Hand-over after the visit to the contract assembler

They run their own assembly halls and want to replace hand loading with a table-top, four-axis SCARA arm for pick and place. They would take 600 a year. Their own fitters do the repairs and the company pays for every stopped hour, so worn items must be exchangeable with hand tools. It is a mid-priced product: cost matters, but so does a long life.

**Work**
- Reach 600 mm, vertical stroke 230 mm, payload 4 kg at most.
- At full reach it must swing 110° to each side. Folded, it must pick as near as 190 mm from its shoulder axis.
- The bare tool end must come down to the mounting face and rise clear of fixtures 180 mm high.
- Tool speed 5 m/s in the plane, 0.9 m/s vertically, one and a half turns a second.
- It presses parts home with 100 N anywhere in its reach.
- Repeatability ±0.05 mm.

**Place**
- Dry, clean indoor halls.
- The foot gets 330 x 180 mm of table, with four M8 threads on 241 x 138 mm. Cables may leave behind it.
- The guard's roof is 800 mm above the table.
- 25 kg at most, so that two fitters can lift it on.

**Connections**
- A separate cabinet on single-phase 220 V runs it.
- Their grippers centre on a 20 mm round shaft end. They take three M4 screws on a 28 mm circle and a 4 mm dowel.
- Grippers need nine 24 V lines and three 4 mm air lines, available on the forearm.

**Safety and service**
- The load must not sink when the drives are cut. Somebody caught under the tool must then be freed by hand.
- Fingers must be kept from moving drive parts.
- It must know its position after a weekend without power. If that takes a battery, they want to change it with the arm bolted down.

**Design reasoning**

**What hangs on the end of 600 mm**

The brief sounds like a speed job, but most choices come from weight at the end of the arm. I first ask what should move vertically. If the whole arm rode up a column, the lift would carry link, forearm, shaft with its lower nut, and load, about 4.0 + 8.1 + 1.1 + 4 = 17 kg, or 169 N just to hold still. If only a shaft at the tip moves, it carries 4.6 kg, or 45 N. So the arm turns at a fixed height and a 20 mm quill slides through its nose. The grippers fix that diameter.

The forearm holds the elbow drive, two small motors, a countershaft and the quill in one row, which takes 266 mm between axes. The inner link gets the other 334 mm. With the elbow at 150° the tool axis comes to √(334² + 266² − 2·334·266·cos 30°) = 169 mm from the shoulder, inside the 190 mm asked for. The link's underside is 207 mm above the table, clear of the 180 mm fixtures.

**Shoulder and elbow**

A compact planetary gearbox with three arc minutes of lash would let the tool wander 0.00087 × 600 = 0.5 mm, ten times the tolerance. I take strain wave reducers with crossed roller bearings, which also save a separate pair of bearings at each joint.

- Shoulder: 400 W motor, size 25 reducer, 80:1. At 320°/s the motor turns at 4,270 rpm, under its 5,000. The joint gives 63 N m rated and 137 N m peak. Stretched and loaded, the arm's inertia is 8.1 × 0.45² + 5.1 × 0.6² and about 0.2 for the link, or 3.7 kg m². Before the rotor takes its share, the peak gives 37 rad/s² and full speed in 0.15 s.
- Elbow: 200 W motor, size 20 reducer, 50:1. 520°/s takes 4,330 rpm. It gives 24 N m rated and 56 N m peak. That peak is 56 / 0.266 = 210 N sideways at the tool.

Together they move the tool at 5.58 × 0.6 + 9.08 × 0.266 = 5.8 m/s.

The shoulder bearing is the tightest limit. The lift's rated 130 N at full reach is 78 N m, and when the tool pulls upward the arm's own weight adds about 46: 124 N m of the 156 allowed. The lift's peak of 380 N would be 228 N m by itself. So the controller must hold thrust to about (156 − 46) / 0.6 = 180 N when the arm is stretched, even for starting and stopping, and lower still while it swings, because side forces at the lowered tool tilt the bearing too.

Polyurethane buffers on steel sleeves stop both joints. The link meets the shoulder's at 146°, 16° past its working range of ±130°. A lug under the forearm meets the elbow's just past 150°.

**One shaft that lifts and turns**

A screw beside a splined shaft would need a carriage between them and a wider nose. A hollow ball screw spline does both jobs on one axis: an upper nut lifts, a lower nut turns. Turning the lower nut alone would screw the shaft up or down, so the controller turns both.

The lift has a 20 mm lead and a 100 W motor of 0.32 N m. Driven directly, it would give 0.32 × 2π / 0.02 = 100 N before losses, too little to press with 100 N. A 32 to 48 tooth belt makes that 150 N before losses, and I rate it at 130. At 1.02 m/s the motor turns at 4,590 rpm.

The roll needs 12:1. In one step from a 16-tooth pulley, the large one would have 192 teeth and be 183 mm across, while the nose is 97 mm wide. Two steps fit: 16 to 64, then 20 to 60. At 8 N m the second belt pulls 8 / 0.0286 = 279 N. It is 20 mm wide and good for 400. The countershaft's upper bearing lies in the first belt's plane, so that belt puts no overhung load on it. From the second belt's pull, without its pretension, the lower bearing takes 279 × 49 / 25.5 = 536 N.

Fully down, the quill projects 265 mm below its lower nut. The elbow's 210 N bends it with 56 N m. Counting only an 18 mm core inside the helical groove, with the 14 mm bore, that is about 150 MPa. At full speed the 4 kg pull outward with 4 × (5.58² × 0.334 + 14.66² × 0.266) = 270 N, which makes about 200 MPa. With the groove's notch, the fatigue strength isn't shown: the maker must confirm 72 N m, or the controller must swing slower with the quill low.

Both small motors have brakes. The roll needs one too, or the load would screw the quill down.

**Castings, plate and sheet at 600 a year**

Milled from solid, the base would start as a 23 kg block (293 × 156 × 184 mm). Die casting tools are hard to pay off at this volume. Base, forearm tray and nose housing are therefore sand cast in A356, with 2 mm of stock where they are machined. Base and tray carry the loads and are to be heat treated to T6, which the model doesn't name yet.

The link is flat, so 6061 plate suits it. It is solid at the shoulder and pocketed from below between crossed ribs further out, which saves about half a kilo. A thrust of 180 N at the tool and the arm's own weight put about 107 N m on the pocketed section. That gives roughly 24 MPa, so stiffness decides and not strength. I estimate 0.006 mm a newton at the tool, still to be tested.

Adapters, large pulleys and nut carrier are turned from 6061, and panels and brackets are laser-cut sheet. The cover is moulded ABS on a plain two-part tool, and its eight side holes are to be drilled afterwards. A skirt inside its quill opening keeps fingers from the belts.

**Twelve leads past two joints**

Three motor cables, three encoder cables, brakes, earth, user lines and three air tubes have to reach the forearm. Led through the joints, they would need a way of about 26 mm. The shoulder's output has a 20 mm bore with the motor shaft in line below it, so a hollow drive would put the motor to one side. I use a conduit that arches from the base to the elbow, with swivelling glands and a clamp under each. I estimate up to 210° of twist over 0.89 m, and specify robot cable for 360° a metre.

Behind the rear panel the motor, brake, user and battery leads part at seven couplers, no two alike, so a fitter cannot cross them. The encoder leads plug into a board on the bottom plate. Those plugs are alike, so each must carry the number of its socket, still missing in the model. The panel comes 150 mm off with everything plugged in. The encoder cell sits on it and is changed there.

**Building and opening it**

Each large motor, adapter and reducer is joined on the bench. The shoulder drive drops into the base and the link is screwed on from above. The forearm is completed on the bench, quill last, then lowered onto the link and screwed from below. Harness, cover, rear panel and bottom plate follow. For service the cover slides up along the conduit.

**Check against the brief**

- Reach 600 mm, stroke 230 mm: met.
- Payload 4 kg: met, 45 N of the lift's rated 130, with the thrust limit above.
- Swing and near pick: met, ±130° and 169 mm.
- Tool end: met, from 22 mm below the mounting face to 208 mm above it. The lowest 22 mm need a riser or the table's edge.
- Speeds: met, 5.8 m/s, 1.02 m/s and 600°/s; with the quill low, the first depends on its maker's answer.
- Pressing 100 N: met by lift and shoulder. The elbow bearing's tilt allowance is still to be confirmed with its maker. The link alone may give 0.6 mm under that force.
- Repeatability: to be tested.
- Foot: met, 293 x 156 mm on the given threads.
- Height: met by the raised quill, which reaches 641 mm of the roof's 800. The conduit bulges to an estimated 700 mm with the shoulder fully turned, to be tested.
- Mass: met. My sum by links is about 20 kg of the 25 allowed.
- Gripper interface, nine lines and three air tubes: met, with three M4 threads and a 4 mm dowel hole on a 28 mm circle round the 20 mm quill, and the lines on the forearm's top plate.
- Cabinet: the motors are 220 V types and two sockets take its cables; the cabinet itself is a separate design, still to be done.
- Load held: met by the brakes (the load puts 45 × 0.02 / (2π × 1.5) = 0.1 N m on the lift's, and such brakes hold about the motor's rated 0.32), as long as the lift belt and both roll belts are whole, since the brakes act through them. If one breaks, the load falls. A slotted sleeve therefore comes in the box, to prop the raised quill whenever somebody works under the load. A clamp on the bare quill would hang on its grip alone; the sleeve stands between the upper rubber ring and the upper collar. It is turned from acetal, 48 mm thick and 170 mm long, and with the quill fully up there are 185 mm free above the cover. Its 21 mm slot goes over the quill from the front. Let down onto the ring, it stands 37 mm deep in the cover's 50 mm opening, which keeps it from slipping off, and the lift then lowers the collar onto it.
- Person freed: met only while the cabinet has power, from the mains or from a battery. A button on the rear panel releases both brakes while held, on a 24 V line that the stop circuit leaves live. On the mains alone they would stay shut in a power cut, so I specify a 24 V backup battery of 1.2 Ah on that line. The brakes draw 0.6 A, which takes 0.1 Ah in ten minutes. It is one more battery to renew. The tool must be supported first.
- Fingers: partly missed. Cover, skirt and nose housing keep them from belts and pulleys, but the collars can pinch a finger at the quill's two openings, and the lower rubber ring, which turns, can be touched. Hands must stay out of the cell while it runs, so the guard's doors need safety switches. On their signal the cabinet's stop circuit has the drives brake the arm and cuts them after a fixed delay, as shoulder and elbow have no brakes and would coast. How long the delay must be, and how far from the arm the doors must stand, follow from its stopping time, still to be measured.
- Position and battery: met. The motors have absolute encoders, which the cell feeds when the power is off, for 2.4 Ah / 0.2 mA = 12,000 h. It is changed with the drives off but the cabinet's 5 V on, so that they keep their count. The motors' 220 V couplers sit behind the same panel, so the power plug must be pulled first; the 5 V comes through the signal plug, which stays in.
- Repair with hand tools: met, but not always quickly. The shoulder drive comes out only after the link, and the lift belt only after the quill. The quill is 430 mm long and leaves downward, so the arm must be swung past the table's edge or the forearm taken off. Sleeves must follow it through the nuts, or their balls fall out. The countershaft's bearings are pressed on and need a puller.
- Long life: not shown. The lives of reducers, quill, bearings, belts and harness have to be worked out for the buyer's working cycle, which I must ask for.
- Cost: not costed. Before release, parts and tools have to be priced at 600 a year, and I must ask the buyer for a limit.

Some other weak spots remain. The cover is open round the quill, so the arm suits dry halls only. The shoulder buffers are slender and must be renewed after a crash at full speed, which brings ½ × 3.7 × 5.58² = 58 J without the rotor's share. Whether their screws and the base hold that must be worked out before release, and the stops made thicker if they don't. There are no limit switches; a lost zero is found again with a pin, a stop and a blade.

**Still open**

- The cabinet, with its backup battery and delayed cut-off, and the switches on the guard's doors are still to be made. The model that follows has neither, nor the loose sleeve.
- All three protect people, so the arm isn't released until they are in place.

design.py (build123d, millimetres) builds the pieces and their assembly, and ends with product, the parts list, where each made piece names the folder of its shop programs. Its other words: bodies: what moves as one, the first standing still; joins: how the copies of a body hold; joints: a tree, each at 0 in the pose drawn; stops: copies that meet at the end of a range; couples: gears, screws, belts and cables; cables: drawn only; order: each copy with the way it comes from, and how far; show: about six seconds of the product at work; stands: false if it is held, hung or bolted down; mounted: what a wall, door or bench holds; yearly: how many are made in a year; spec: the ratings, loads, sizes and flows of such a product; drives: what moves each axis; tools: tool points with their payload; unit: two parts of one bought reducer or screw. Part 1 of 4:

FILE: design.py
"""Table-top SCARA arm with four axes: 600 mm reach, 230 mm stroke, 4 kg at most."""

import functools
import math
from collections import namedtuple

from build123d import *


# Axes
INNER_ARM, OUTER_ARM = 334, 266
SHOULDER_POSE, ELBOW_POSE = 29.7, -43.5
SHOULDER_SWING, ELBOW_SWING, ROLL_SWING = 130, 150, 360
STROKE, STROKE_UP = 230, 140  # fully down, the quill ends 22 below the foot: the arm stands on a riser or at the table's edge
OVERTRAVEL = 3  # from either end of the stroke to its bumper

# Shop sizes
PITCH = {2.5: 0.45, 3: 0.5, 4: 0.7, 5: 0.8, 6: 1, 8: 1.25, 10: 1.5}
CLEAR = {2.5: 2.9, 3: 3.4, 4: 4.5, 5: 5.5, 6: 6.6, 8: 9, 10: 11}
FIT = 0.03  # a pilot is this much under its H7 bore
LEAD_IN = 0.5
EDGE_BREAK = 0.3  # on the square cut edges that a hand meets
EDGE_R = 1.5  # round the base's top, both faces of the link and the tray's underside
STOCK = 2  # on the machined faces of castings
DRAFT = 1.5  # in cast pockets
ROW_HOLES, ROW_SLOTS, ROW_SLOT_L, ROW_SLOT_W, ROW_SLOT_DEPTH = (-24.5, 24.5), (-11, 11), 11, 3, 3  # M3 holes and slots for clips, across base, link and tray
PIN_D, PIN_GRIP = 4, 6  # dowels ISO 2338, diamond pins and the zeroing pin
PIN_PRESS, PIN_ROOM, PIN_DIAMOND = 0.02, 0.5, (1.4, 3)  # a diamond pin's shank over its hole, the room over its head, and the head's half diagonals, which leave two lands 1 wide
DOWEL_SEAT, DOWEL_SLIP = PIN_D - PIN_PRESS, PIN_D + FIT  # an output's m6 dowel is pressed into the link and slips into the reducer, whose bearing takes no press force

# Servo motors and strain wave reducers have their catalogue's flanges, pilots, shafts and lengths; the reducers are ordered with a dowel hole in each flange
Servo = namedtuple("Servo", "frame flange pilot circle screw shaft reach length")
SERVO_400 = Servo(60, 8, 50, 70, 5, 14, 30, 110)
SERVO_200 = Servo(60, 8, 50, 70, 5, 14, 30, 90)
SERVO_100 = Servo(40, 5, 30, 46, 4, 8, 25, 115)  # with its brake
SHAFT_COLLAR, KEY_W, KEY_L, KEY_Z = 4, 5, 20, 17
ENCODER_L, PLUG_OUT, PLUG_W, PLUG_H = 24, 11, 14, 16
Reducer = namedtuple("Reducer", "flange body register length circle screws start tie_angles pin_angle teeth_d out_circle out_screw out_pin out_bore seal ratio")
SHOULDER_GEAR = Reducer(107, 86, 67, 46, 96, 12, 5, (20, 110, 200, 290), 50, 63.5, 42, 8, 28, 20, 25, 80)
ELBOW_GEAR = Reducer(93, 72, 56, 38, 82, 8, 22.5, (90, 270), 0, 50.8, 32, 6, 23, 14, 18, 50)
GEAR_FLANGE, GEAR_OUTPUT, GEAR_REGISTER, OUTPUT_SCREWS, OUTPUT_THREAD = 10, 3, 3, 8, 14
CUP_BELOW, ROLLER_BELOW, ROLLER_D = 17, 10, 4  # under the output's face
ADAPTER_T, ADAPTER_SPIGOT, TIE_SINK, MOTOR_THREAD = 18, 3, 7.5, 9.5
SEAL_CORD, SEAL_GROOVE_W, SEAL_GROOVE_DEPTH, SEAL_OVER, MOTOR_SEAL = 1.5, 2.15, 1.15, 4, 53
WASHER_D, WASHER_T, HUB_END = 20, 3, SERVO_400.reach + 0.5  # the hub stands proud of the shaft, so that the washer clamps it

# Base: origin on the shoulder axis, at the table
BASE_R, BASE_REAR, BASE_H = 60, -232, 184
FOOT_W, FOOT_T, FOOT_FRONT, FOOT_CORNER = 156, 12, 61, 9
FOOT_HOLES, FOOT_HOLE_D = [(x, y) for x in (-211, 30) for y in (-69, 69)], 8.5  # for M8
DOWEL_HOLES, DOWEL_D = [(47, -59), (47, 59)], 5
FOOT_SCREWS = [(-91, -69), (-91, 69)]  # they close two jacking threads
BASE_WALL, BASE_ROOF, BASE_BACK, BASE_FILLET = 5, 8, 12, 5
SHOULDER_Z = 181  # the reducer's flange lies on its adapter here
SHOULDER_SEAT, SHOULDER_SEAT_D = SHOULDER_Z - ADAPTER_T + ADAPTER_SPIGOT, SHOULDER_GEAR.flange + 0.4
MOTOR_HOLE, PAD_Z, PAD_REAR = 86, 152, -61  # the bored hole centres the adapter's spigot
BASE_STOPS, STOP_BOSS_Z, STOP_BOSS_W = [(-174, -42), (-174, 42)], 162, 24
BASE_GLAND_X, GLAND_THREAD, GLAND_PITCH = -202, 32, 1.5
SMALL_HOLE_X, SMALL_HOLE_D, SMALL_HOLE_DEPTH = -58, 3, 6  # one in the base's top, one in the elbow's boss
SHOULDER_ZERO = 120  # at this angle the zeroing pin drops through the eyebolt's hole into the base
BASE_ROW_Z, DRAIN_Z, DRAIN_ANGLE = 116, 16, -58
WINDOW_W, WINDOW_H, WINDOW_Z, WINDOW_R = 102, 130, 95, 9
HATCH_X, HATCH_L, HATCH_W, HATCH_R, HATCH_LEDGE, HATCH_SINK = -95, 230, 86, 20, 12, 4
HATCH_SCREWS = [(HATCH_X + x, y) for x in (-90, 0, 90) for y in (-49, 49)]
TAB_W, TAB_Y, TAB_REACH, TAB_POCKET_W, TAB_POCKET_DEPTH = 13, 23, 72, 14, 5.5  # behind the rear panel, the earth bar's tabs lie in the window's sill and the clamp bracket's in its lintel
SILL_TABS, LINTEL_TABS = ([(side * TAB_Y, WINDOW_Z + v) for side in (-1, 1)] for v in (-TAB_REACH, TAB_REACH))
EARTH_T, EARTH_BEND, EARTH_RISE, EARTH_LEAN = 2, 2, 8, 20  # the earth bar leans, so that a socket reaches its nuts through the window
EARTH_STUDS, EARTH_PITCH, EARTH_ROW, EARTH_W = 7, 12, 13, 18  # a stud for each lead
BOTTOM_T, STANDOFF_D, STUD_D, STUD_L = 1.5, 4.2, 4, 10  # self-clinching standoffs M3 and studs M4

# Rear panel, seen from behind: u is the base's -y, v its height
PANEL_W, PANEL_H, PANEL_T, PANEL_R = 112, 160, 3, 5
PANEL_SCREWS = [(u, v) for u in (-45, 0, 45) for v in (WINDOW_Z - 73, WINDOW_Z + 73)]
PANEL_USER, PANEL_AIR = (38, 142), [(40, 99), (40, 56), (18, 56)]
PANEL_POWER, PANEL_SIGNAL, PANEL_EARTH, PANEL_CLIP, PANEL_BUTTON = (-22, 62), (-22, 102), (20, 114), (-17, 140), (16, 82)
PANEL_PULL, HATCH_DROP = 150, 80  # with every lead plugged in, the rear panel comes this far off its seat, and the bottom plate this far
BUTTON_THREAD, BUTTON_HEAD, BUTTON_HEAD_T, BUTTON_D, BUTTON_TRAVEL, BUTTON_BACK, BUTTON_TABS = 16, 18, 2, 12, 2.5, 26, 7
Socket = namedtuple("Socket", "flange holes screw body thread front back")
USER_SOCKET, MAIN_SOCKET = Socket(26, 20, 2.5, 16, 18, 11, 12), Socket(38, 31, 3, 28, 30, 14, 16)
SOCKET_FLANGE_T, AIR_THREAD, AIR_INSIDE = 2, 12, 15
CELL_D, CELL_L, CLIP_BORE, CLIP_T, CLIP_REACH = 14.5, 50, 14, 1.2, 14
BOARD_L, BOARD_W, BOARD_T, BOARD_X, BOARD_POST = 80, 60, 1.6, -140, 8
BOARD_HOLES, BOARD_HOLE_D = [(x, y) for x in (-35, 35) for y in (-25, 25)], 3.2
BOARD_PLUGS = {"J1": (1.25, -14), **{f"J{k + 2}": (19 * (k - 1.5), 10) for k in range(4)}, "J6": (14, 24)}

# In-line couplers, which come out with the rear panel: poles in a row, rows, pitch, place of the coding rib, and where each hangs. No two are alike
Coupler = namedtuple("Coupler", "poles rows pitch code y z")
COUPLERS = {"shoulder power": Coupler(2, 2, 4.2, -3, 8, 58), "elbow power": Coupler(2, 2, 4.2, -1, 42, 76), "lift power": Coupler(2, 2, 4.2, 1, 42, 58), "roll power": Coupler(2, 2, 4.2, 3, 25, 58),
            "brakes": Coupler(2, 1, 6.2, 0, 25, 76), "user lines": Coupler(5, 2, 3, 0, -40, 142), "cell": Coupler(2, 1, 2.5, 0, 44, 126)}
COUPLER_X, COUPLER_L, COUPLER_PLUG_L, COUPLER_NOSE, COUPLER_WALL, COUPLER_PLAY, COUPLER_RIB = 55, 10, 22, 9.5, 1, 0.1, 1.2

# Inner link: origin on the shoulder axis, at its underside
LINK_Z, LINK_W, LINK_T = 207, 100, 36
LINK_SEAT = SHOULDER_Z + SHOULDER_GEAR.length - LINK_Z
PILOT_DEPTH, GEAR_ROOM, HEAD_ROOM, HEAD_ROOM_DEPTH = 2, 88, 14, 3
CAP_XS, CAP_D, CAP_SINK, CAP_PROUD, CAP_MARK = (0, 116), 75, 8, 0.3, 2
CAP_PLAY, CAP_TOP, CAP_BORE, CAP_GROOVE_D, CAP_GROOVE_W, CAP_GROOVE_Z, CAP_RING, CAP_CORD = 0.1, 2.5, 67, 71.6, 2.65, 3.8, 71, 2
CAP_LEAD_IN, CAP_LEAD_ANGLE, CAP_RELIEF = 1, 30, 2  # the relief uncovers the vent
VENT_X, VENT_D = -35.5, 2.5  # lets the air under the first cap out into the reducer's room
EYE_X, EYE_TURN, LINK_ROW_X = 58, 72, 208.5
LINK_STOPS = [(274, -14), (274, 14)]
POCKET_X, POCKET_L, POCKET_W, POCKET_DEPTH, POCKET_CORNER, RIB_T = 212, 100, 84, 30, 6, 6  # crossed ribs; toward the shoulder the link is solid
SPIGOT_D, SPIGOT_H, ELBOW_POCKET, ELBOW_WEB, EYE_THREAD, STOP_THREAD = 64, 10, 46, 10, 16, 19  # the spigot reaches up into the elbow's boss
ELBOW_ZERO_X = 44  # with the arm straight, the zeroing pin goes up through the link into the tray's lug
LID_FROM, LID_TO, LID_W, LID_T, LID_CORNER, LID_THREAD = 148, 373, 92, 2, 12, 8
LID_SCREWS = [(155, -30), (155, 30), (270, -36), (270, 36), (365, 0)]
BUFFER_D, TALL_BUFFER, LOW_BUFFER, BUFFER_HEAD, BUFFER_SINK, BUFFER_BORE, BUFFER_EDGE = 25, 38, 13, 16.5, 10, 14.2, 1
SLEEVE_D, SLEEVE_BORE, SLEEVE_FOOT_D, SLEEVE_FOOT_T, SLEEVE_FOOT_PLAY = 13.95, 10.3, 20, 3, 0.5  # steel, in the buffers
SLEEVE_SEAT, SLEEVE_SINK = 14, 6  # the elbow's sleeves stand in the link

# Forearm: origin on the elbow axis, at the tray's underside
FOREARM_Z, REAR_R, NOSE_R, SEAM_Z = 261, 53.5, 48.5, 47
TRAY_DRAFT, BOSS_D, BOSS_H, BOSS_HOLE_Z, BOSS_HOLE_ANGLE = 1, 80, 16.5, -7, -86
TRAY_ROW_Z = 25.5
TRAY_WALL, TRAY_FLOOR, LIP_TOP, LIP_PLAY = 7, 5, 57, 0.2
ELBOW_SEAT, RING_THREAD = LINK_Z + LINK_T + SPIGOT_H - PILOT_DEPTH + ELBOW_GEAR.length - GEAR_FLANGE - FOREARM_Z, 13.5
LUG_X, LUG_W, LUG_HEAD, LUG_BLEND, LUG_CRADLE, LUG_PAD_W = 76, 8, 20, 25, 13, 30  # its waist meets the link's buffers just past the elbow's range
WELL_FROM, WELL_TO, CHANNEL_Z, CHANNEL_R = 52, 124, 13, (20, 32)
COLUMN_Y, COLUMN_D, COLUMN_HEEL, THREAD_M4, SIDE_THREAD, ROW_THREAD = 39, 12, 7, 10, 13, 6
SIDE_SCREW_XS, REAR_SCREW_ANGLE, SIDE_SCREW_Z = (20, 125, 230), 140, 52
COVER_H, COVER_NOSE_H, CREASE_X, COVER_SLOPE, COVER_BLEND, COVER_EDGE = 173, 118.5, 140, 23.5, 150, 1.5
COVER_WALL, COVER_DRAFT = 2.5, 0.5
SKIRT_BORE, SKIRT_TIP, SKIRT_Z = 57, 1.2, 110  # keeps fingers from the belts
QUILL_OPENING, TOP_WINDOW_FROM, TOP_WINDOW_TO, TOP_WINDOW_W = 50, -37, 79, 52
TOP_SCREWS = [(86, -27), (86, 27), (-35, -22), (-35, 22)]
TOP_GLAND_X, TOP_USER, TOP_AIR = -10, (42, -11), [(26, 13), (45, 13), (64, 13)]
PLATE_T, PLATE_R, PLATE_W, PLATE_NECK_W, PLATE_FRONT = 5, 45, 84, 66, 93
PLATE_Z = SEAM_Z + COVER_H - COVER_WALL - PLATE_T
BRACKET_X, BRACKET_T, BRACKET_BEND, BRACKET_W, BRACKET_FOOT, BRACKET_ARM = 44, 3, 3, 90, 22, 51
BRACKET_ARM_W, BRACKET_GAP, BRACKET_SILL, BRACKET_EARTH = 14, 56, 150, (0, 138)
BRACKET_FOOT_X, BRACKET_ARM_XS, BRACKET_WINDOW = 59, (3, 31), (78, 126)
BRACKET_ARM_SCREWS = [(x, side * (BRACKET_GAP + BRACKET_ARM_W) / 2) for x in BRACKET_ARM_XS for side in (-1, 1)]
HOUSING_X, HOUSING_R, HOUSING_DEPTH, HOUSING_RAMP, HOUSING_NOSE_DEPTH, TAIL_FROM, TAIL_DEPTH = 118, (26, 35), 15.5, (195, 250), 23, 134, 7
CUP_D, CUP_DEPTH, HOUSING_LEAN, HOUSING_DRAFT, EAR_D, EAR_HEIGHTS, EAR_SEAT = 59, 36, 7, 2, 11, (14, 11), 10
HOUSING_SCREWS = [(x, side * y) for x, y in ((142, 32), (262, 37)) for side in (-1, 1)]
HOUSING_WALL, HOUSING_HOLE, PINION_ROOM, PULLEY_ROOM, ROOM_DEPTH = 4, 39, 28, 62, 13  # the rooms are milled, so that the roll belt runs clear of the cast wall
NOTCH_TO, NOTCH_DEPTH = 25, 1.5  # with the quill up, a blade in this notch and in the collar's slit zeroes the roll

# Ball screw spline 20 x 20 with rotary nuts, of the compact series: the heavy one, with 56 bodies and 72 flanges, doesn't fit the nose
QUILL_D, QUILL_BORE, QUILL_L, QUILL_LEAD, QUILL_Z = 20, 14, 430, 20, -193
GROOVE_FROM, GROOVE_R, GROOVE_DEPTH, SPLINE_ANGLES, SPLINE_R, SPLINE_DEPTH = 45, 1.6, 1, (-20, 20), 1.2, 0.7
QUILL_FLAT, QUILL_FLAT_L, DOG_D, DOG_L, DOG_SCREW_L, DOG_ANGLE = 0.5, 10, 3.5, 2.5, 10, 240  # under each collar a flat, and a hole for its set screw
NUT_BODY, NUT_FLANGE, NUT_FLANGE_T, NUT_CIRCLE, NUT_RING, NUT_PULLEY_CIRCLE = 48, 64, 6, 56, 40, 32
BALL_D, BALL_CIRCLE = 3, 41  # support bearings of the nuts
SPLINE_NUT_L, SPLINE_NUT_Z, SPLINE_SEAT, SPLINE_BODY_L = 59, -18, 23, 11
SCREW_NUT_L, SCREW_NUT_Z, SCREW_SEAT, SCREW_BODY_L = 45, 65, 87, 15
BUMPER_D, BUMPER_BORE, BUMPER_T, QUILL_ROOM = 36, 22, 10, 21
HOOD_BORE, HOOD_FOOT, HOOD_TOP, HOOD_GAP = 42, 6, 6, 2  # the upper bumper's seat, which stands still over the screw nut
COLLAR_D, COLLAR_T, COLLAR_SLIT, COLLAR_SCREW_X, COLLAR_SEAT, COLLAR_SINK_D = 36, 11, 1.5, 14, 4, 7.5
LOWER_SLIT_ANGLE, UPPER_SLIT_ANGLE = -75, 171
TOOL_CIRCLE, TOOL_SCREWS, TOOL_START, TOOL_PIN_ANGLE = 28, 3, 60, 120  # M4 threads and a dowel hole in the collar take the tool, which centres on the quill's end
CARRIER_Z, CARRIER_FLANGE, CARRIER_FLANGE_T, CARRIER_D, CARRIER_BORE, CARRIER_CIRCLE = 34, 82, 6, 66, 54, 74
CARRIER_GATE_W, CARRIER_GATE_H, CARRIER_ANGLES = 50, 22, (-120, -45, 45, 120)  # the belt's way is open from below

# Toothed belts 3GT, good for 20 N a mm of width: teeth of the driving pulley, of the driven pulley and of the belt, width, height
Belt = namedtuple("Belt", "small large teeth width z")
LIFT_BELT, FIRST_BELT, SECOND_BELT = Belt(32, 48, 80, 9, 49), Belt(16, 64, 84, 9, 49), Belt(20, 60, 116, 20, 0)
BELT_PITCH, BELT_LAND, BELT_BACK = 3, 0.38, 0.9
BELT_TOOTH = [(0.3, 1.1), (0.6, 0.92), (0.8, 0.55), (0.93, 0)]  # half width, depth
BELT_GROOVE = [(0, 1.17), (0.61, 0.93), (0.8, 0.59), (0.9, 0.22), (0.99, 0.06), (1.16, 0)]  # 3GT: the root's, the flank's and the tip's arc
PULLEY_HUB_L, PULLEY_RIM, SHAFT_FLAT, SET_SCREW_L, SET_SCREW_ANGLES = 7, 1, 0.5, 5, (0, 90)
SPLINE_PULLEY_HUB, SPLINE_PULLEY_WEB, HEAD_SINK = 46, 7, 4
WHEEL_RECESS, WHEEL_DEPTH, WHEEL_CUP, WHEEL_WEB, WHEEL_HUB, WHEEL_HUB_L = 39, 14, 46, 4, 22, 12
COUNTER_END, COUNTER_KEY, COUNTER_KEY_L, KEYSEAT, KEYWAY, KEY_FROM_END = 10, 3, 12, 1.8, 1.4, 1.5  # keys DIN 6885
MOTOR_PLATE_L, MOTOR_PLATE_W, MOTOR_PLATE_T, MOTOR_PLATE_PITCH, MOTOR_TRAVEL = 43, 90, 4, 22, 8  # the roll motor takes up both roll belts
PULL_HOLE_D, PLATE_PULL_Y = 4, 29  # for the hooks of the spring balance that tensions a belt
CARTRIDGE_Z, CARTRIDGE_L, CARTRIDGE_W, CARTRIDGE_T, CARTRIDGE_D, CARTRIDGE_HOLE, CARTRIDGE_TRAVEL = 18, 48, 80, 6, 36, 28, 4
CARTRIDGE_SCREW_X, CARTRIDGE_SCREW_Y, CARTRIDGE_CORNER = 17, 35, 6  # their threads pass behind those of the nose housing's rear ears
CARTRIDGE_SCREWS = [(x * CARTRIDGE_SCREW_X, y * CARTRIDGE_SCREW_Y) for x in (-1, 1) for y in (-1, 1)]
BEARING_BORE, BEARING_D, BEARING_W, BEARING_LIP, LIP_BORE, SHOULDER_D = 12, 28, 8, 1.5, 25, 15  # bearing 6001
CIRCLIP_GROOVE, CIRCLIP_W, CIRCLIP_T, BEARING_PRESS, SPACER_D = 29.4, 1.3, 1.2, 0.01, 27.8  # DIN 472 28 x 1.2

# Corrugated conduit AD34.5: its arch, as distance from the base's gland, height and slope; it is drawn smooth
CONDUIT_D, GLAND_H, GLAND_BORE, GLAND_SOCKET, GLAND_STUB = 34.5, 45, 26, 22, 12
GLAND_NECK, GLAND_NECK_D, GLAND_BEAD = 18, 34, 1  # the cap nut swivels on a bead, so that the conduit isn't twisted
ARCH = [("base", 41, 358, 61), ("link", 201, 541, 40), ("link", 383, 613, 0), ("link", 479, 580, -42)]

# Under each gland the harness is clamped: a steel P-clip DIN 3016 squeezes a slit rubber insert, whose holes are smaller than the leads
INSERT_D, INSERT_L, INSERT_GRIP, INSERT_SLIT = 26, 20, 0.3, 0.2
CLAMP_BORE, CLAMP_W, CLAMP_T, CLAMP_BEND, CLAMP_GAP, CLAMP_HOLE, CLAMP_SCREW, CLAMP_END = 25, 15, 0.8, 1.5, 0.2, 6.4, 20.5, 28
CLINCH_D, CLINCH_H, CLINCH_HOLE, CLINCH_SHANK = 11, 4, 8.7, 0.9  # self-clinching nut M6
BASE_CLAMP_Z, TOP_CLAMP_Z, CLAMP_RISE, CLAMP_PAD, CLAMP_CORNER = 138, 193, 16.5, (-10, 8), 3  # a bracket's bend and the pad that its clip lies on, from the clip's middle
CLAMP_TONGUE, CLAMP_NECK, CLAMP_EAR = -7, (14, 34), 7  # the upper bracket's neck passes between the gland's nut and the user socket

UP, DOWN = (Align.CENTER, Align.CENTER, Align.MIN), (Align.CENTER, Align.CENTER, Align.MAX)
FLIP = Rot(180, 0, 0)


def tan(degrees):
    return math.tan(math.radians(degrees))


def polar(r, degrees):
    return r * math.cos(math.radians(degrees)), r * math.sin(math.radians(degrees))


def ring(circle, count, start=0):
    return [polar(circle / 2, start + 360 * k / count) for k in range(count)]


def pitch_r(teeth):
    return teeth * BELT_PITCH / (2 * math.pi)


def centres(belt):
    """The distance between the pulleys at which the belt is taut."""
    r1, r2, c = pitch_r(belt.small), pitch_r(belt.large), belt.teeth
    for _ in range(20):
        a = math.asin((r2 - r1) / c)
        c = (belt.teeth * BELT_PITCH - r1 * (math.pi - 2 * a) - r2 * (math.pi + 2 * a)) / (2 * math.cos(a))
    return c


LIFT_MOTOR_X = OUTER_ARM - centres(LIFT_BELT)
COUNTER_X = OUTER_ARM - centres(SECOND_BELT)
ROLL_MOTOR_X = COUNTER_X - centres(FIRST_BELT)
MOTOR_Z = LIP_TOP + MOTOR_PLATE_T
MOTOR_PLATE_SLOTS = [(x * MOTOR_PLATE_PITCH / 2, y * COLUMN_Y) for x in (-1, 1) for y in (-1, 1)]
BRACKET_SCREWS = [(BRACKET_FOOT_X, -COLUMN_Y), (BRACKET_FOOT_X, COLUMN_Y)]
COLUMNS = [(motor + x, y) for motor in (ROLL_MOTOR_X, LIFT_MOTOR_X) for x, y in MOTOR_PLATE_SLOTS] + BRACKET_SCREWS
SPLINE_PULLEY_Z = SPLINE_NUT_Z - SPLINE_PULLEY_WEB
SPLINE_PULLEY_H = SECOND_BELT.z + SECOND_BELT.width / 2 + PULLEY_RIM - SPLINE_PULLEY_Z
UPPER_FACE = LIFT_BELT.width + 2 * PULLEY_RIM
UPPER_PULLEY_Z = LIFT_BELT.z - UPPER_FACE / 2
SCREW_PULLEY_H = SCREW_NUT_Z + PILOT_DEPTH - UPPER_PULLEY_Z
HOOD_Z = SCREW_SEAT + NUT_FLANGE_T
HOOD_H = SCREW_NUT_Z + SCREW_NUT_L + HOOD_GAP + HOOD_TOP - HOOD_Z
CARRIER_SCREWS = [polar(CARRIER_CIRCLE / 2, a) for a in CARRIER_ANGLES]
LOWER_COLLAR_Z = SPLINE_PULLEY_Z - BUMPER_T - OVERTRAVEL - STROKE_UP - COLLAR_T
UPPER_COLLAR_Z = HOOD_Z + HOOD_H + BUMPER_T + OVERTRAVEL + STROKE - STROKE_UP
COLLARS = [(LOWER_COLLAR_Z, LOWER_SLIT_ANGLE), (UPPER_COLLAR_Z, UPPER_SLIT_ANGLE)]
COUNTER_Z = SECOND_BELT.z - SECOND_BELT.width / 2 - 1.5 * PULLEY_RIM
LOWER_END = SECOND_BELT.width + 3 * PULLEY_RIM + PULLEY_HUB_L
LOWER_BEARING_Z = CARTRIDGE_Z + BEARING_LIP
UPPER_BEARING_Z = FIRST_BELT.z - BEARING_W / 2  # in the belt's plane, inside the pulley
BEARING_GAP = UPPER_BEARING_Z - LOWER_BEARING_Z - BEARING_W
CARTRIDGE_H = UPPER_PULLEY_Z + WHEEL_DEPTH - 1 - CARTRIDGE_Z
UPPER_END = WHEEL_WEB + WHEEL_HUB_L
WHEEL_H = WHEEL_DEPTH + UPPER_END
COUNTER_L = UPPER_PULLEY_Z + WHEEL_H - COUNTER_Z
KEYSEATS = [end - KEY_FROM_END - COUNTER_KEY_L / 2 for end in (LOWER_END, COUNTER_L)]
KEY_SCREWS = (LOWER_END - PULLEY_HUB_L / 2, COUNTER_L - WHEEL_HUB_L / 2)


def half_section(*points):
    """A turned outline, (radius, height), to revolve about Z."""
    return Face(Wire.make_polygon([(r, 0, z) for r, z in points]))


def side_view(*points):
    """An outline (x, height) in the middle plane, to extrude across."""
    return half_section(*points)


def teardrop(x0, r0, x1, r1, z=0):
    """Two circles on the x axis with their tangents."""
    a = math.degrees(math.acos((r0 - r1) / (x1 - x0)))
    (u0, v0), (u1, v1) = polar(r0, a), polar(r1, a)
    with BuildSketch(Plane.XY.offset(z)) as shape:
        with BuildLine():
            ThreePointArc((x0 + u0, v0), (x0 - r0, 0), (x0 + u0, -v0))
            Line((x0 + u0, -v0), (x1 + u1, -v1))
            ThreePointArc((x1 + u1, -v1), (x1 + r1, 0), (x1 + u1, v1))
            Line((x1 + u1, v1), (x0 + u0, v0))
        make_face()
    return shape.sketch


def forearm_plan(inset, z):
    return teardrop(0, REAR_R - inset, OUTER_ARM, NOSE_R - inset, z)


def half_width(x):
    lean = math.asin((REAR_R - NOSE_R) / OUTER_ARM)
    return REAR_R / math.cos(lean) - x * math.tan(lean)


def at(points, z, down=False):
    """Places on a level face, which looks up or down."""
    return [Pos(x, y, z) * (FLIP if down else Rot()) for x, y in points]


def facing(point, angle):
    """A place on an upright face whose normal points at that angle."""
    return Pos(*point) * Rot(0, 0, angle) * Rot(0, 90, 0)


def accessory_row(x, r, z):
    angles = [math.degrees(math.asin(y / r)) for y in ROW_HOLES]
    return [Pos(x, 0, 0) * facing((*polar(r, a), z), a) for a in angles]


def row_floor(r):
    """How far from the axis of a round nose the floor of its slots lies."""
    return round(math.sqrt(r ** 2 - max(ROW_SLOTS) ** 2)) - ROW_SLOT_DEPTH


def nose_slots(x, r, z):
    with BuildSketch(Plane.YZ.offset(x + row_floor(r))) as slots:
        with Locations([(y, z) for y in ROW_SLOTS]):
            SlotOverall(ROW_SLOT_L, ROW_SLOT_W)
    return slots.sketch


def side_screws():
    """The cover's screws, on the forearm's outline."""
    square = math.degrees(math.acos((REAR_R - NOSE_R) / OUTER_ARM))
    sides = [facing((x, s * half_width(x), SIDE_SCREW_Z), s * square) for s in (-1, 1) for x in SIDE_SCREW_XS]
    return sides + [facing((*polar(REAR_R, s * REAR_SCREW_ANGLE), SIDE_SCREW_Z), s * REAR_SCREW_ANGLE) for s in (-1, 1)]


def drilled(d, depth):
    Cylinder(d / 2, depth, align=DOWN, mode=Mode.SUBTRACT)


def tapped(size, depth):
    """A blind thread, with the core hole two pitches deeper."""
    drilled(size, depth)
    drilled(round(size - PITCH[size] + 0.01, 1), depth + 2 * PITCH[size])


def reamed(d, depth):
    """A blind pin hole, drilled 1 deeper than it is reamed."""
    drilled(d, depth)
    drilled(round(d - 0.2, 1), depth + 1)


def seat(d, depth):
    """A bore with its lead-in."""
    drilled(d, depth)
    Cone(d / 2, d / 2 + LEAD_IN, LEAD_IN, align=DOWN, mode=Mode.SUBTRACT)


def socket_holes(socket, centre=(0, 0)):
    return [(centre[0] + x * socket.holes / 2, centre[1] + y * socket.holes / 2) for x in (-1, 1) for y in (-1, 1)]


def flange_pin(gear):
    return polar(gear.circle / 2, gear.pin_angle)


def output_pin(gear, side=1):
    """Between two of the output's screws; the elbow's reducer hangs upside down, on side -1."""
    return polar(gear.out_pin, side * 180 / OUTPUT_SCREWS)


def motor_holes(servo):
    return ring(servo.circle, 4 if servo.frame > 40 else 2, 45)


# ---------------------------------------------------------------- base

PANEL = Location(Plane((BASE_REAR, 0, 0), x_dir=(0, -1, 0), z_dir=(-1, 0, 0)))


def base_plan(r, rear, z):
    with BuildSketch(Plane.XY.offset(z)) as plan:
        Circle(r)
        Rectangle(-rear, 2 * r, align=(Align.MAX, Align.CENTER))
    return plan.sketch


def foot_plan():
    with BuildSketch() as plan:
        with Locations(((BASE_REAR + FOOT_FRONT) / 2, 0)):
            RectangleRounded(FOOT_FRONT - BASE_REAR, FOOT_W, FOOT_CORNER)
    return plan.sketch


def hatch_plan(ledge):
    with BuildSketch() as plan:
        with Locations((HATCH_X, 0)):
            RectangleRounded(HATCH_L + 2 * ledge, HATCH_W + 2 * ledge, HATCH_R + ledge)
    return plan.sketch


def window_plan():
    with BuildSketch(Plane(PANEL)) as plan:
        with Locations((0, WINDOW_Z)):
            RectangleRounded(WINDOW_W, WINDOW_H, WINDOW_R)
    return plan.sketch


@functools.cache
def base_room():
    """The hollow of the base, drafted both ways from the middle plane."""
    r, rear, roof = BASE_R - BASE_WALL, BASE_REAR + BASE_BACK, BASE_H - BASE_ROOF
    with BuildPart() as room:
        with BuildSketch(Plane.XZ) as side:
            Polygon((rear, FOOT_T), (BASE_R, FOOT_T), (BASE_R, PAD_Z), (PAD_REAR, PAD_Z), (PAD_REAR, roof), (rear, roof), align=None)
            fillet(side.vertices(), BASE_FILLET)
        extrude(amount=BASE_R, both=True, taper=1)
        extrude(base_plan(r, BASE_REAR, 0), BASE_H, mode=Mode.INTERSECT)
        flanks = [e for f in room.faces().filter_by(Plane.XZ) for e in f.edges() if e.center().X < -1]
        fillet(flanks + [e for e in room.edges() if e.center().X > 1 and e.bounding_box().size.Z < 2 and e.length > r], BASE_FILLET - 2)
        for x, y in BASE_STOPS:  # bosses under the stop screws
            with BuildSketch(Plane((x, y - math.copysign(STOP_BOSS_W / 2, y), roof), x_dir=(1, 0, 0), z_dir=(0, y, 0))):
                RectangleRounded(STOP_BOSS_W, 2 * (roof - STOP_BOSS_Z), BASE_FILLET)
            extrude(amount=BASE_R / 2, taper=-DRAFT, mode=Mode.SUBTRACT)
    return room.part


def base_block():
    """The body on its foot."""
    with BuildPart() as block:
        extrude(foot_plan(), FOOT_T)
        extrude(base_plan(BASE_R, BASE_REAR, FOOT_T), BASE_H - FOOT_T)
    return block.part


def make_base():
    with BuildPart() as rounded:
        add(base_block())
        fillet(rounded.edges().group_by(Axis.Z)[-1], EDGE_R)
    with BuildPart() as base:
        add(base_block())
        sole, step = base.faces().filter_by(Plane.XY).sort_by(Axis.Z)[:2]
        rim = [e for e in step.edges() if e.distance_to((0, 0, FOOT_T)) > BASE_R + EDGE_BREAK]
        corners = base.edges().filter_by(Axis.Z).group_by(SortBy.LENGTH)[-1].group_by(Axis.X)[0]
        chamfer([*sole.edges(), *rim, *corners], EDGE_BREAK)  # both edges of the foot, and the rear corners
        add(rounded.part, mode=Mode.INTERSECT)
        add(base_room(), mode=Mode.SUBTRACT)
        with Locations((0, 0, BASE_H)):  # seat of the shoulder drive
            seat(SHOULDER_SEAT_D, BASE_H - SHOULDER_SEAT)
        with Locations((0, 0, SHOULDER_SEAT)):
            seat(MOTOR_HOLE, SHOULDER_SEAT - PAD_Z + STOCK)
        with Locations(at(ring(SHOULDER_GEAR.circle, SHOULDER_GEAR.screws, SHOULDER_GEAR.start), SHOULDER_SEAT)):
            drilled(5, SHOULDER_SEAT - PAD_Z + STOCK)
        with Locations((*flange_pin(SHOULDER_GEAR), SHOULDER_SEAT), (*polar(EYE_X, SHOULDER_ZERO), BASE_H)):
            reamed(PIN_D, PIN_GRIP)
        with Locations(at(BASE_STOPS, BASE_H)):
            drilled(10, BASE_H - STOP_BOSS_Z + STOCK)
        with Locations((BASE_GLAND_X, 0, BASE_H)):
            drilled(GLAND_THREAD, BASE_ROOF + STOCK)
        with Locations((SMALL_HOLE_X, 0, BASE_H)):
            drilled(SMALL_HOLE_D, SMALL_HOLE_DEPTH)
        for holes, d in ((FOOT_HOLES, FOOT_HOLE_D), (DOWEL_HOLES, DOWEL_D), (FOOT_SCREWS, 8), (HATCH_SCREWS, 4)):
            with Locations(at(holes, 0, down=True)):
                drilled(d, FOOT_T + STOCK)
        chamfer(base.edges().filter_by(GeomType.CIRCLE).filter_by(lambda e: math.isclose(2 * e.radius, FOOT_HOLE_D)), EDGE_BREAK)
        for ledge, depth in ((0, FOOT_T + STOCK), (HATCH_LEDGE, HATCH_SINK)):  # hatch, and the recess of its plate
            extrude(hatch_plan(ledge), depth, mode=Mode.SUBTRACT)
        chamfer(base.faces().sort_by(Axis.Z)[0].inner_wires().sort_by(SortBy.LENGTH)[-1].edges(), EDGE_BREAK)
        extrude(window_plan(), -BASE_BACK - STOCK, mode=Mode.SUBTRACT)
        with BuildSketch(Plane(PANEL)):  # pockets of the tabs, left bare
            with Locations((-TAB_Y, WINDOW_Z), (TAB_Y, WINDOW_Z)):
                SlotCenterToCenter(2 * TAB_REACH, TAB_POCKET_W, rotation=90)
        extrude(amount=-TAB_POCKET_DEPTH, mode=Mode.SUBTRACT)
        with Locations([PANEL * Pos(u, v) for u, v in PANEL_SCREWS + SILL_TABS + LINTEL_TABS]):
            drilled(4, BASE_BACK + STOCK)
        with Locations(accessory_row(0, BASE_R, BASE_ROW_Z), facing((*polar(BASE_R, DRAIN_ANGLE), DRAIN_Z), DRAIN_ANGLE)):
            drilled(3, BASE_WALL + 1)
        extrude(nose_slots(0, BASE_R, BASE_ROW_Z), 2 * ROW_SLOT_DEPTH, mode=Mode.SUBTRACT)
    return base.part


def make_bottom_plate():
    with BuildPart() as plate:
        with BuildSketch():
            add(hatch_plan(HATCH_LEDGE - 0.5))
            with Locations(HATCH_SCREWS):
                Circle(CLEAR[4] / 2, mode=Mode.SUBTRACT)
            with Locations([(BOARD_X + x, y) for x, y in BOARD_HOLES]):
                Circle(STANDOFF_D / 2, mode=Mode.SUBTRACT)
        extrude(amount=BOTTOM_T)
    return plate.part


PANEL_SOCKETS = [(USER_SOCKET, PANEL_USER), (MAIN_SOCKET, PANEL_POWER), (MAIN_SOCKET, PANEL_SIGNAL)]
PANEL_HOLES = [(p, CLEAR[4]) for p in PANEL_SCREWS] + [(p, AIR_THREAD + 0.3) for p in PANEL_AIR] + [(p, s.body + 0.3) for s, p in PANEL_SOCKETS] + [(PANEL_BUTTON, BUTTON_THREAD + 0.3)]
PANEL_THREADS = [(h, s.screw) for s, p in PANEL_SOCKETS for h in socket_holes(s, p)]
PANEL_STUDS = [(PANEL_EARTH, STUD_D), (PANEL_CLIP, STUD_D)]


def make_rear_panel():
    with BuildPart() as panel:
        with BuildSketch():
            with Locations((0, WINDOW_Z)):
                RectangleRounded(PANEL_W, PANEL_H, PANEL_R)
            for centre, d in PANEL_HOLES + PANEL_THREADS + PANEL_STUDS:
                with Locations(centre):
                    Circle(d / 2, mode=Mode.SUBTRACT)
        extrude(amount=PANEL_T)
    return panel.part


def tabs(z, length):
    """Two round-ended tabs with their screw holes at that height; they run so far up, or down."""
    with BuildSketch() as pair:
        with Locations((-TAB_Y, z), (TAB_Y, z)):
            Circle(TAB_W / 2)
            with Locations((0, length / 2)):
                Rectangle(TAB_W, abs(length))
            Circle(CLEAR[4] / 2, mode=Mode.SUBTRACT)
    return pair.sketch


EARTH_FACE = Pos(EARTH_BEND, 0, EARTH_RISE) * Rot(0, -EARTH_LEAN, 0) * Pos(0, 0, EARTH_BEND + EARTH_T)
EARTH_POINTS = [(EARTH_ROW, EARTH_PITCH * (k - (EARTH_STUDS - 1) / 2)) for k in range(EARTH_STUDS)]


def earth_strip():
    """The bar's face, from the end of its tabs' bend."""
    with BuildSketch() as strip:
        with Locations((EARTH_ROW, 0)):
            RectangleRounded(EARTH_W, (EARTH_STUDS + 0.5) * EARTH_PITCH, 2)
        with Locations((0, -TAB_Y), (0, TAB_Y)):
            Rectangle(EARTH_ROW, TAB_W, align=(Align.MIN, Align.CENTER))
    return strip.sketch


def make_earth_bar():
    """Its two screws bond the base. Origin between them, on the pockets' floor."""
    with BuildPart() as bar:
        extrude(Plane.YZ * tabs(0, EARTH_RISE), EARTH_T, dir=(-1, 0, 0))
        revolve(bar.faces().group_by(Axis.Z)[-1], Axis((EARTH_BEND, 0, EARTH_RISE), (0, 1, 0)), 90 - EARTH_LEAN)
        extrude(EARTH_FACE * earth_strip(), -EARTH_T)
        with Locations([EARTH_FACE * Pos(*point) for point in EARTH_POINTS]):
            drilled(STUD_D, EARTH_T)
    return bar.part


CLAMP_AXIS = CLAMP_BORE / 2 + CLAMP_T
TAB_X = BASE_REAR + TAB_POCKET_DEPTH
CLAMP_REACH, CLAMP_TAB_Z = BASE_GLAND_X + CLAMP_AXIS - TAB_X, WINDOW_Z + TAB_REACH - BASE_CLAMP_Z


def base_clamp_front(top):
    """The pad with its two legs, which end in tabs at that height."""
    with BuildSketch() as front:
        with Locations((0, CLAMP_PAD[0])):
            RectangleRounded(2 * TAB_Y + TAB_W, top - TAB_W / 2 - CLAMP_PAD[0], CLAMP_CORNER, align=(Align.CENTER, Align.MIN))
        add(tabs(top, -TAB_W))
        with Locations((0, CLAMP_PAD[1])):
            RectangleRounded(2 * TAB_Y - TAB_W, top, CLAMP_CORNER, align=(Align.CENTER, Align.MIN), mode=Mode.SUBTRACT)
    return front.sketch


def make_base_clamp_bracket():
    """A Z of sheet, between whose legs the harness comes down. Origin on the pad, behind the clip's loop."""
    t, r, back, top = BRACKET_T, BRACKET_BEND, -CLAMP_REACH, CLAMP_TAB_Z + TAB_W
    with BuildPart() as bracket:
        with BuildSketch(Plane.XZ) as side:
            Polygon((0, CLAMP_PAD[0]), (t, CLAMP_PAD[0]), (t, CLAMP_RISE), (back, CLAMP_RISE), (back, top), (back - t, top), (back - t, CLAMP_RISE - t), (0, CLAMP_RISE - t), align=None)
            for corner, radius in (((t, CLAMP_RISE), r + t), ((0, CLAMP_RISE - t), r), ((back, CLAMP_RISE), r), ((back - t, CLAMP_RISE - t), r + t)):
                fillet(side.vertices().sort_by_distance(corner)[0], radius)
        extrude(amount=TAB_Y + TAB_W, both=True)
        extrude(Plane.YZ * base_clamp_front(CLAMP_TAB_Z), 2 * CLAMP_REACH, both=True, mode=Mode.INTERSECT)
        with Locations(facing((t, CLAMP_SCREW, 0), 0)):
            drilled(CLINCH_HOLE, t)
    return bracket.part


def make_encoder_board():
    with BuildPart() as board:
        with BuildSketch():
            Rectangle(BOARD_L, BOARD_W)
            with Locations(BOARD_HOLES):
                Circle(BOARD_HOLE_D / 2, mode=Mode.SUBTRACT)
        extrude(amount=BOARD_T)
    return board.part


def buffer(height, footed=False):
    with BuildPart() as sleeve:
        Cylinder(BUFFER_D / 2, height, align=UP)
        fillet(sleeve.edges().sort_by(Axis.Z)[-1], BUFFER_EDGE)
        with Locations((0, 0, height)):
            drilled(BUFFER_HEAD, BUFFER_SINK)
            drilled(BUFFER_BORE, height)
        if footed:
            with Locations(FLIP):
                drilled(SLEEVE_FOOT_D + SLEEVE_FOOT_PLAY, SLEEVE_FOOT_T + SLEEVE_FOOT_PLAY)
    return sleeve.part


def make_shoulder_buffer():
    return buffer(TALL_BUFFER, footed=True)


def make_elbow_buffer():
    return buffer(LOW_BUFFER)


def make_shoulder_stop_sleeve():
    """The stop screw clamps it to the base, and its foot takes the link's knock."""
    with BuildPart() as sleeve:
        Cylinder(SLEEVE_FOOT_D / 2, SLEEVE_FOOT_T, align=UP)
        Cylinder(SLEEVE_D / 2, TALL_BUFFER - BUFFER_SINK, align=UP)
        Hole(SLEEVE_BORE / 2)
    return sleeve.part


def make_elbow_stop_sleeve():
    with BuildPart() as sleeve:
        Cylinder(SLEEVE_D / 2, LOW_BUFFER - BUFFER_SINK + SLEEVE_SINK, align=UP)
        chamfer(sleeve.edges().sort_by(Axis.Z)[0], LEAD_IN)
        Hole(SLEEVE_BORE / 2)
    return sleeve.part


# ---------------------------------------------------------------- shoulder and elbow drives: z = 0 is the reducer's flange, +z its output


def adapter_section(gear, spigot):
    r, bore, register, groove = gear.flange / 2 - FIT / 2, SERVO_400.pilot / 2, gear.register / 2, (gear.register + SEAL_OVER) / 2
    pilot, under = (MOTOR_HOLE - FIT) / 2, spigot - ADAPTER_T
    outside = [(pilot - LEAD_IN, -ADAPTER_T), (pilot, LEAD_IN - ADAPTER_T), (pilot, under)] * bool(spigot) + [(r - LEAD_IN, under), (r, under + LEAD_IN), (r, -LEAD_IN), (r - LEAD_IN, 0)]
    inside = [(register + LEAD_IN, 0), (register, -LEAD_IN), (register, -GEAR_REGISTER - 0.5), (bore, -GEAR_REGISTER - 0.5), (bore, LEAD_IN - ADAPTER_T), (bore + LEAD_IN, -ADAPTER_T)]
    return outside, inside, groove


def adapter(gear, spigot=0):
    outside, inside, groove = adapter_section(gear, spigot)
    with BuildPart() as disc:
        revolve(half_section(*outside, *inside), Axis.Z)
        for r, z in ((groove, -SEAL_GROOVE_DEPTH), (MOTOR_SEAL / 2, -ADAPTER_T)):  # O-ring grooves toward reducer and motor
            with BuildSketch(Plane.XY.offset(z)):
                Circle(r + SEAL_GROOVE_W)
                Circle(r, mode=Mode.SUBTRACT)
            extrude(amount=SEAL_GROOVE_DEPTH, mode=Mode.SUBTRACT)
        with Locations(at(ring(gear.circle, gear.screws, gear.start), 0)):
            drilled(CLEAR[5], ADAPTER_T)
        with Locations(at([polar(gear.circle / 2, a) for a in gear.tie_angles], -ADAPTER_T, down=True)):
            drilled(CLEAR[4], ADAPTER_T)
            drilled(8, TIE_SINK)
        with Locations(at(motor_holes(SERVO_400), -ADAPTER_T, down=True)):
            tapped(5, MOTOR_THREAD)
        if spigot:  # one hole, reamed from both ends: the reducer's pin stands in it, and the base's pin enters it from below
            with Locations((*flange_pin(gear), 0)):
                drilled(PIN_D - 0.2, ADAPTER_T)
                drilled(PIN_D, PIN_GRIP)
            with Locations(at([flange_pin(gear)], spigot - ADAPTER_T, down=True)):
                drilled(PIN_D, PIN_GRIP + PIN_ROOM)
    return disc.part


def make_shoulder_adapter():
    return adapter(SHOULDER_GEAR, ADAPTER_SPIGOT)


def make_elbow_adapter():
    return adapter(ELBOW_GEAR)


def make_shaft_washer():
    with BuildPart() as washer:
        Cylinder(WASHER_D / 2, WASHER_T, align=UP)
        chamfer(washer.edges().filter_by(GeomType.CIRCLE).sort_by(Axis.Z)[-1], LEAD_IN)
        Hole(CLEAR[5] / 2)
    return washer.part


def roller_r(gear):
    return gear.register / 2 + 1


def tie_holes(gear):
    return [hole for hole in ring(gear.circle, gear.screws, gear.start + 180 / gear.screws) if math.dist(hole, flange_pin(gear)) > 1]

def raceway(gear):
    r, z, s = roller_r(gear), gear.length - ROLLER_BELOW, ROLLER_D / math.sqrt(2) + 0.05
    return half_section((r - s, z), (r, z - s), (r + s, z), (r, z + s))


def make_reducer_housing(gear):
    """Circular spline and the outer race of the crossed roller bearing; the fine teeth are smooth faces."""
    flange, body, register, teeth, top = gear.flange / 2 - FIT / 2, gear.body / 2 - FIT / 2, gear.register / 2 - FIT / 2, gear.teeth_d / 2 + 0.05, gear.length - GEAR_OUTPUT
    with BuildPart() as housing:
        revolve(half_section((teeth, -GEAR_REGISTER), (register, -GEAR_REGISTER), (register, 0), (flange, 0), (flange, GEAR_FLANGE - LEAD_IN), (flange - LEAD_IN, GEAR_FLANGE), (body, GEAR_FLANGE),
                             (body, top - LEAD_IN), (body - LEAD_IN, top), (roller_r(gear) + 0.5, top), (roller_r(gear) + 0.5, 8), (teeth, 8)), Axis.Z)
        revolve(raceway(gear), Axis.Z, mode=Mode.SUBTRACT)
        for holes, d in ((ring(gear.circle, gear.screws, gear.start), CLEAR[5]), (tie_holes(gear), 4)):
            with Locations(at(holes, GEAR_FLANGE)):
                drilled(d, GEAR_FLANGE)
        with Locations(at([flange_pin(gear)], 0, down=True) if gear is SHOULDER_GEAR else at([flange_pin(gear)], GEAR_FLANGE)):  # blind, so that the pin is shut in
            drilled(PIN_D, PIN_GRIP + PIN_ROOM)
    return housing.part


def make_reducer_output(gear):
    pilot, race, cup, top = gear.register / 2 - FIT / 2, roller_r(gear) - 0.5, gear.length - CUP_BELOW, gear.length - GEAR_OUTPUT
    with BuildPart() as output:
        revolve(half_section((gear.out_bore / 2, cup), (gear.out_circle / 2, cup), (gear.out_circle / 2, cup + 1), (race, cup + 1), (race, top - 2), (race + 0.95, top - 2),
                             (race + 0.95, top), (pilot, top), (pilot, gear.length - LEAD_IN), (pilot - LEAD_IN, gear.length), (gear.out_bore / 2, gear.length)), Axis.Z)
        revolve(raceway(gear), Axis.Z, mode=Mode.SUBTRACT)
        with BuildSketch(Plane.XY.offset(gear.length)):  # O-ring groove, inside the ring of screws
            Circle(gear.seal / 2 + SEAL_GROOVE_W)
            Circle(gear.seal / 2, mode=Mode.SUBTRACT)
        extrude(amount=-SEAL_GROOVE_DEPTH, mode=Mode.SUBTRACT)
        with Locations(at(ring(gear.out_circle, OUTPUT_SCREWS), gear.length)):
            drilled(gear.out_screw, OUTPUT_THREAD)
        with Locations((*output_pin(gear), gear.length)):
            seat(DOWEL_SLIP, PIN_GRIP + PIN_ROOM)
    return output.part


def make_reducer_rollers(gear):
    """Crossed rollers on their cage."""
    with BuildPart() as rollers:
        Torus(roller_r(gear), 0.4)
        with Locations([Rot(0, 0, 15 * k) * Pos(roller_r(gear), 0, 0) * Rot(0, 45 if k % 2 else -45, 0) for k in range(24)]):
            Cylinder(ROLLER_D / 2 - 0.03, ROLLER_D - 0.1)
    return rollers.part


def make_flexspline(gear):
    r, wall, boss, bottom = gear.teeth_d / 2, 0.6, gear.out_circle / 2, gear.length - CUP_BELOW
    with BuildPart() as cup:
        revolve(half_section((r - 1, -2), (r, -2), (r, 8), (r - 0.4, 10), (r - 0.4, bottom - 2), (r - 2.4, bottom), (gear.out_bore / 2, bottom), (gear.out_bore / 2, bottom - 4),
                             (boss, bottom - 4), (boss, bottom - wall), (r - 2.7, bottom - wall), (r - 1, bottom - 2.3)), Axis.Z)
    return cup.part


def make_wave_generator(gear):
    """The cam with its thin ball bearing, drawn round."""
    r, balls, low, high = gear.teeth_d / 2 - 1.05, 0.41 * gear.teeth_d, SHAFT_COLLAR - ADAPTER_T, HUB_END - ADAPTER_T
    with BuildPart() as cam:
        revolve(half_section((0, low), (13, low), (13, -1), (r, -1), (r, 7), (balls + 1.6, 7), (balls + 1.6, 2.5), (balls - 1.6, 2.5), (balls - 1.6, 7), (13, 7), (13, high), (0, high)), Axis.Z)
        with Locations(at(ring(2 * balls, 15, 12), 3.5)):
            Sphere(2.2)
        Hole(SERVO_400.shaft / 2)
        with Locations((SERVO_400.shaft / 2, 0, 0)):
            Box(4.6, KEY_W, 4 * high, mode=Mode.SUBTRACT)  # keyway DIN 6885
    return cam.part


def servo_plugs(servo):
    """Heights of the power, encoder and brake plugs on the motor's +x side."""
    heights = [ENCODER_L + 12 - servo.length, ENCODER_L / 2 - servo.length]
    return heights + [ENCODER_L + 36 - servo.length] * (servo is SERVO_100)


def rotor_section(servo, gap):
    """Shaft, magnet drum and encoder disc inside the case."""
    journal, drum, end = servo.shaft / 2 + 1.5 + gap / 10, 0.24 * servo.frame + gap, ENCODER_L + 10 - servo.length
    return [(0, end - 24 - gap), (drum, end - 24 - gap), (drum, end - 22 + gap), (journal, end - 22 + gap), (journal, end - gap / 10), (drum, end - gap / 10),
            (drum, -12 + gap / 10), (journal, -12 + gap / 10), (journal, SHAFT_COLLAR), (0, SHAFT_COLLAR)]


def make_servo_case(servo):
    """z = 0 is the flange's face, the shaft points to +z."""
    with BuildPart() as case:
        with BuildSketch():
            Rectangle(servo.frame, servo.frame)
            Circle(servo.circle / 2 + servo.screw, mode=Mode.INTERSECT)
        extrude(amount=-servo.length + ENCODER_L)
        with BuildSketch(Plane.XY.offset(ENCODER_L - servo.length)):
            RectangleRounded(servo.frame - 1, servo.frame - 1, servo.frame / 4)
        extrude(amount=-ENCODER_L)
        chamfer(case.faces().sort_by(Axis.Z)[0].edges(), 1.5)
        Cylinder(servo.pilot / 2 - FIT / 2, servo.frame / 20 + 0.5 * (servo.frame < 60), align=UP)
        with BuildSketch(Plane.XY.offset(-servo.flange)):  # the corners are fluted for the screws
            with PolarLocations(servo.circle / 2 + 5, 4, 45):
                SlotCenterToCenter(10, 2 * servo.screw)
        extrude(amount=-servo.length, mode=Mode.SUBTRACT)
        with Locations(at(motor_holes(servo), 0)):
            drilled(CLEAR[servo.screw], servo.flange)
        with Locations([(servo.frame / 2, 0, z) for z in servo_plugs(servo)]):
            Box(2 * PLUG_OUT, PLUG_W, PLUG_H)
        revolve(half_section(*rotor_section(servo, 0.5)), Axis.Z, mode=Mode.SUBTRACT)
    return case.part


def make_servo_rotor(servo):
    with BuildPart() as rotor:
        Cylinder(servo.shaft / 2, servo.reach, align=UP)
        chamfer(rotor.edges().sort_by(Axis.Z)[-1], LEAD_IN)
        revolve(half_section(*rotor_section(servo, 0)), Axis.Z)
        if servo.frame > 40:
            with BuildSketch(Plane.YZ.offset(servo.shaft / 2 - 3)):
                with Locations((0, KEY_Z)):
                    SlotOverall(KEY_L, KEY_W, rotation=90)
            extrude(amount=KEY_W, mode=Mode.SUBTRACT)
            with Locations((0, 0, servo.reach)):
                drilled(5, 12)
        else:  # two flats
            with Locations([Rot(0, 0, -a) * Pos(servo.shaft - SHAFT_FLAT, 0, servo.reach) for a in SET_SCREW_ANGLES]):
                Box(servo.shaft, servo.shaft, servo.reach - 2 * SHAFT_COLLAR, align=DOWN, mode=Mode.SUBTRACT)
    return rotor.part


def make_key(width, length):
    with BuildPart() as key:
        with BuildSketch():
            SlotOverall(length, width)
        extrude(amount=width)
        chamfer(key.faces().sort_by(Axis.Z)[0].edges() + key.faces().sort_by(Axis.Z)[-1].edges(), 0.06 * width)
    return key.part


def make_dowel(length):
    with BuildPart() as dowel:
        Cylinder(PIN_D / 2, length, align=UP)
        chamfer(dowel.edges().filter_by(GeomType.CIRCLE), 0.4)
    return dowel.part


def make_flange_pin():
    """A diamond pin, which clocks a flange and leaves the centring to its pilot. z = 0 is the seat, x points away from the pilot."""
    radial, across = PIN_DIAMOND
    with BuildPart() as pin:
        Cylinder((PIN_D + PIN_PRESS) / 2, PIN_GRIP, align=DOWN)
        Cylinder((PIN_D - FIT) / 2, PIN_GRIP, align=UP)
        ends = pin.edges().sort_by(Axis.Z)
        chamfer([ends[0], ends[-1]], 0.4)
        with BuildSketch():
            Circle(PIN_D)
            Polygon((radial, 0), (0, across), (-radial, 0), (0, -across), mode=Mode.SUBTRACT)
        extrude(amount=PIN_GRIP, mode=Mode.SUBTRACT)
    return pin.part


# ---------------------------------------------------------------- inner link


def lid_plan(play):
    with BuildSketch() as plan:
        with Locations(((LID_FROM + LID_TO) / 2, 0)):
            SlotOverall(LID_TO - LID_FROM - 2 * play, LID_W - 2 * play)
        with Locations((LID_FROM + LID_W / 2, 0)):
            RectangleRounded(LID_W - 2 * play, LID_W - 2 * play, LID_CORNER - play)
    return plan.sketch


def link_pockets():
    """Four triangles between crossed ribs, which keep the open section from twisting."""
    slant = math.degrees(math.atan2(POCKET_W + RIB_T, POCKET_L))
    with BuildSketch() as pockets:
        with Locations((POCKET_X, 0)):
            Rectangle(POCKET_L, POCKET_W)
            for side in (-1, 1):
                Rectangle(2 * POCKET_L, RIB_T, rotation=side * slant, mode=Mode.SUBTRACT)
        fillet(pockets.vertices(), POCKET_CORNER)
    return pockets.sketch
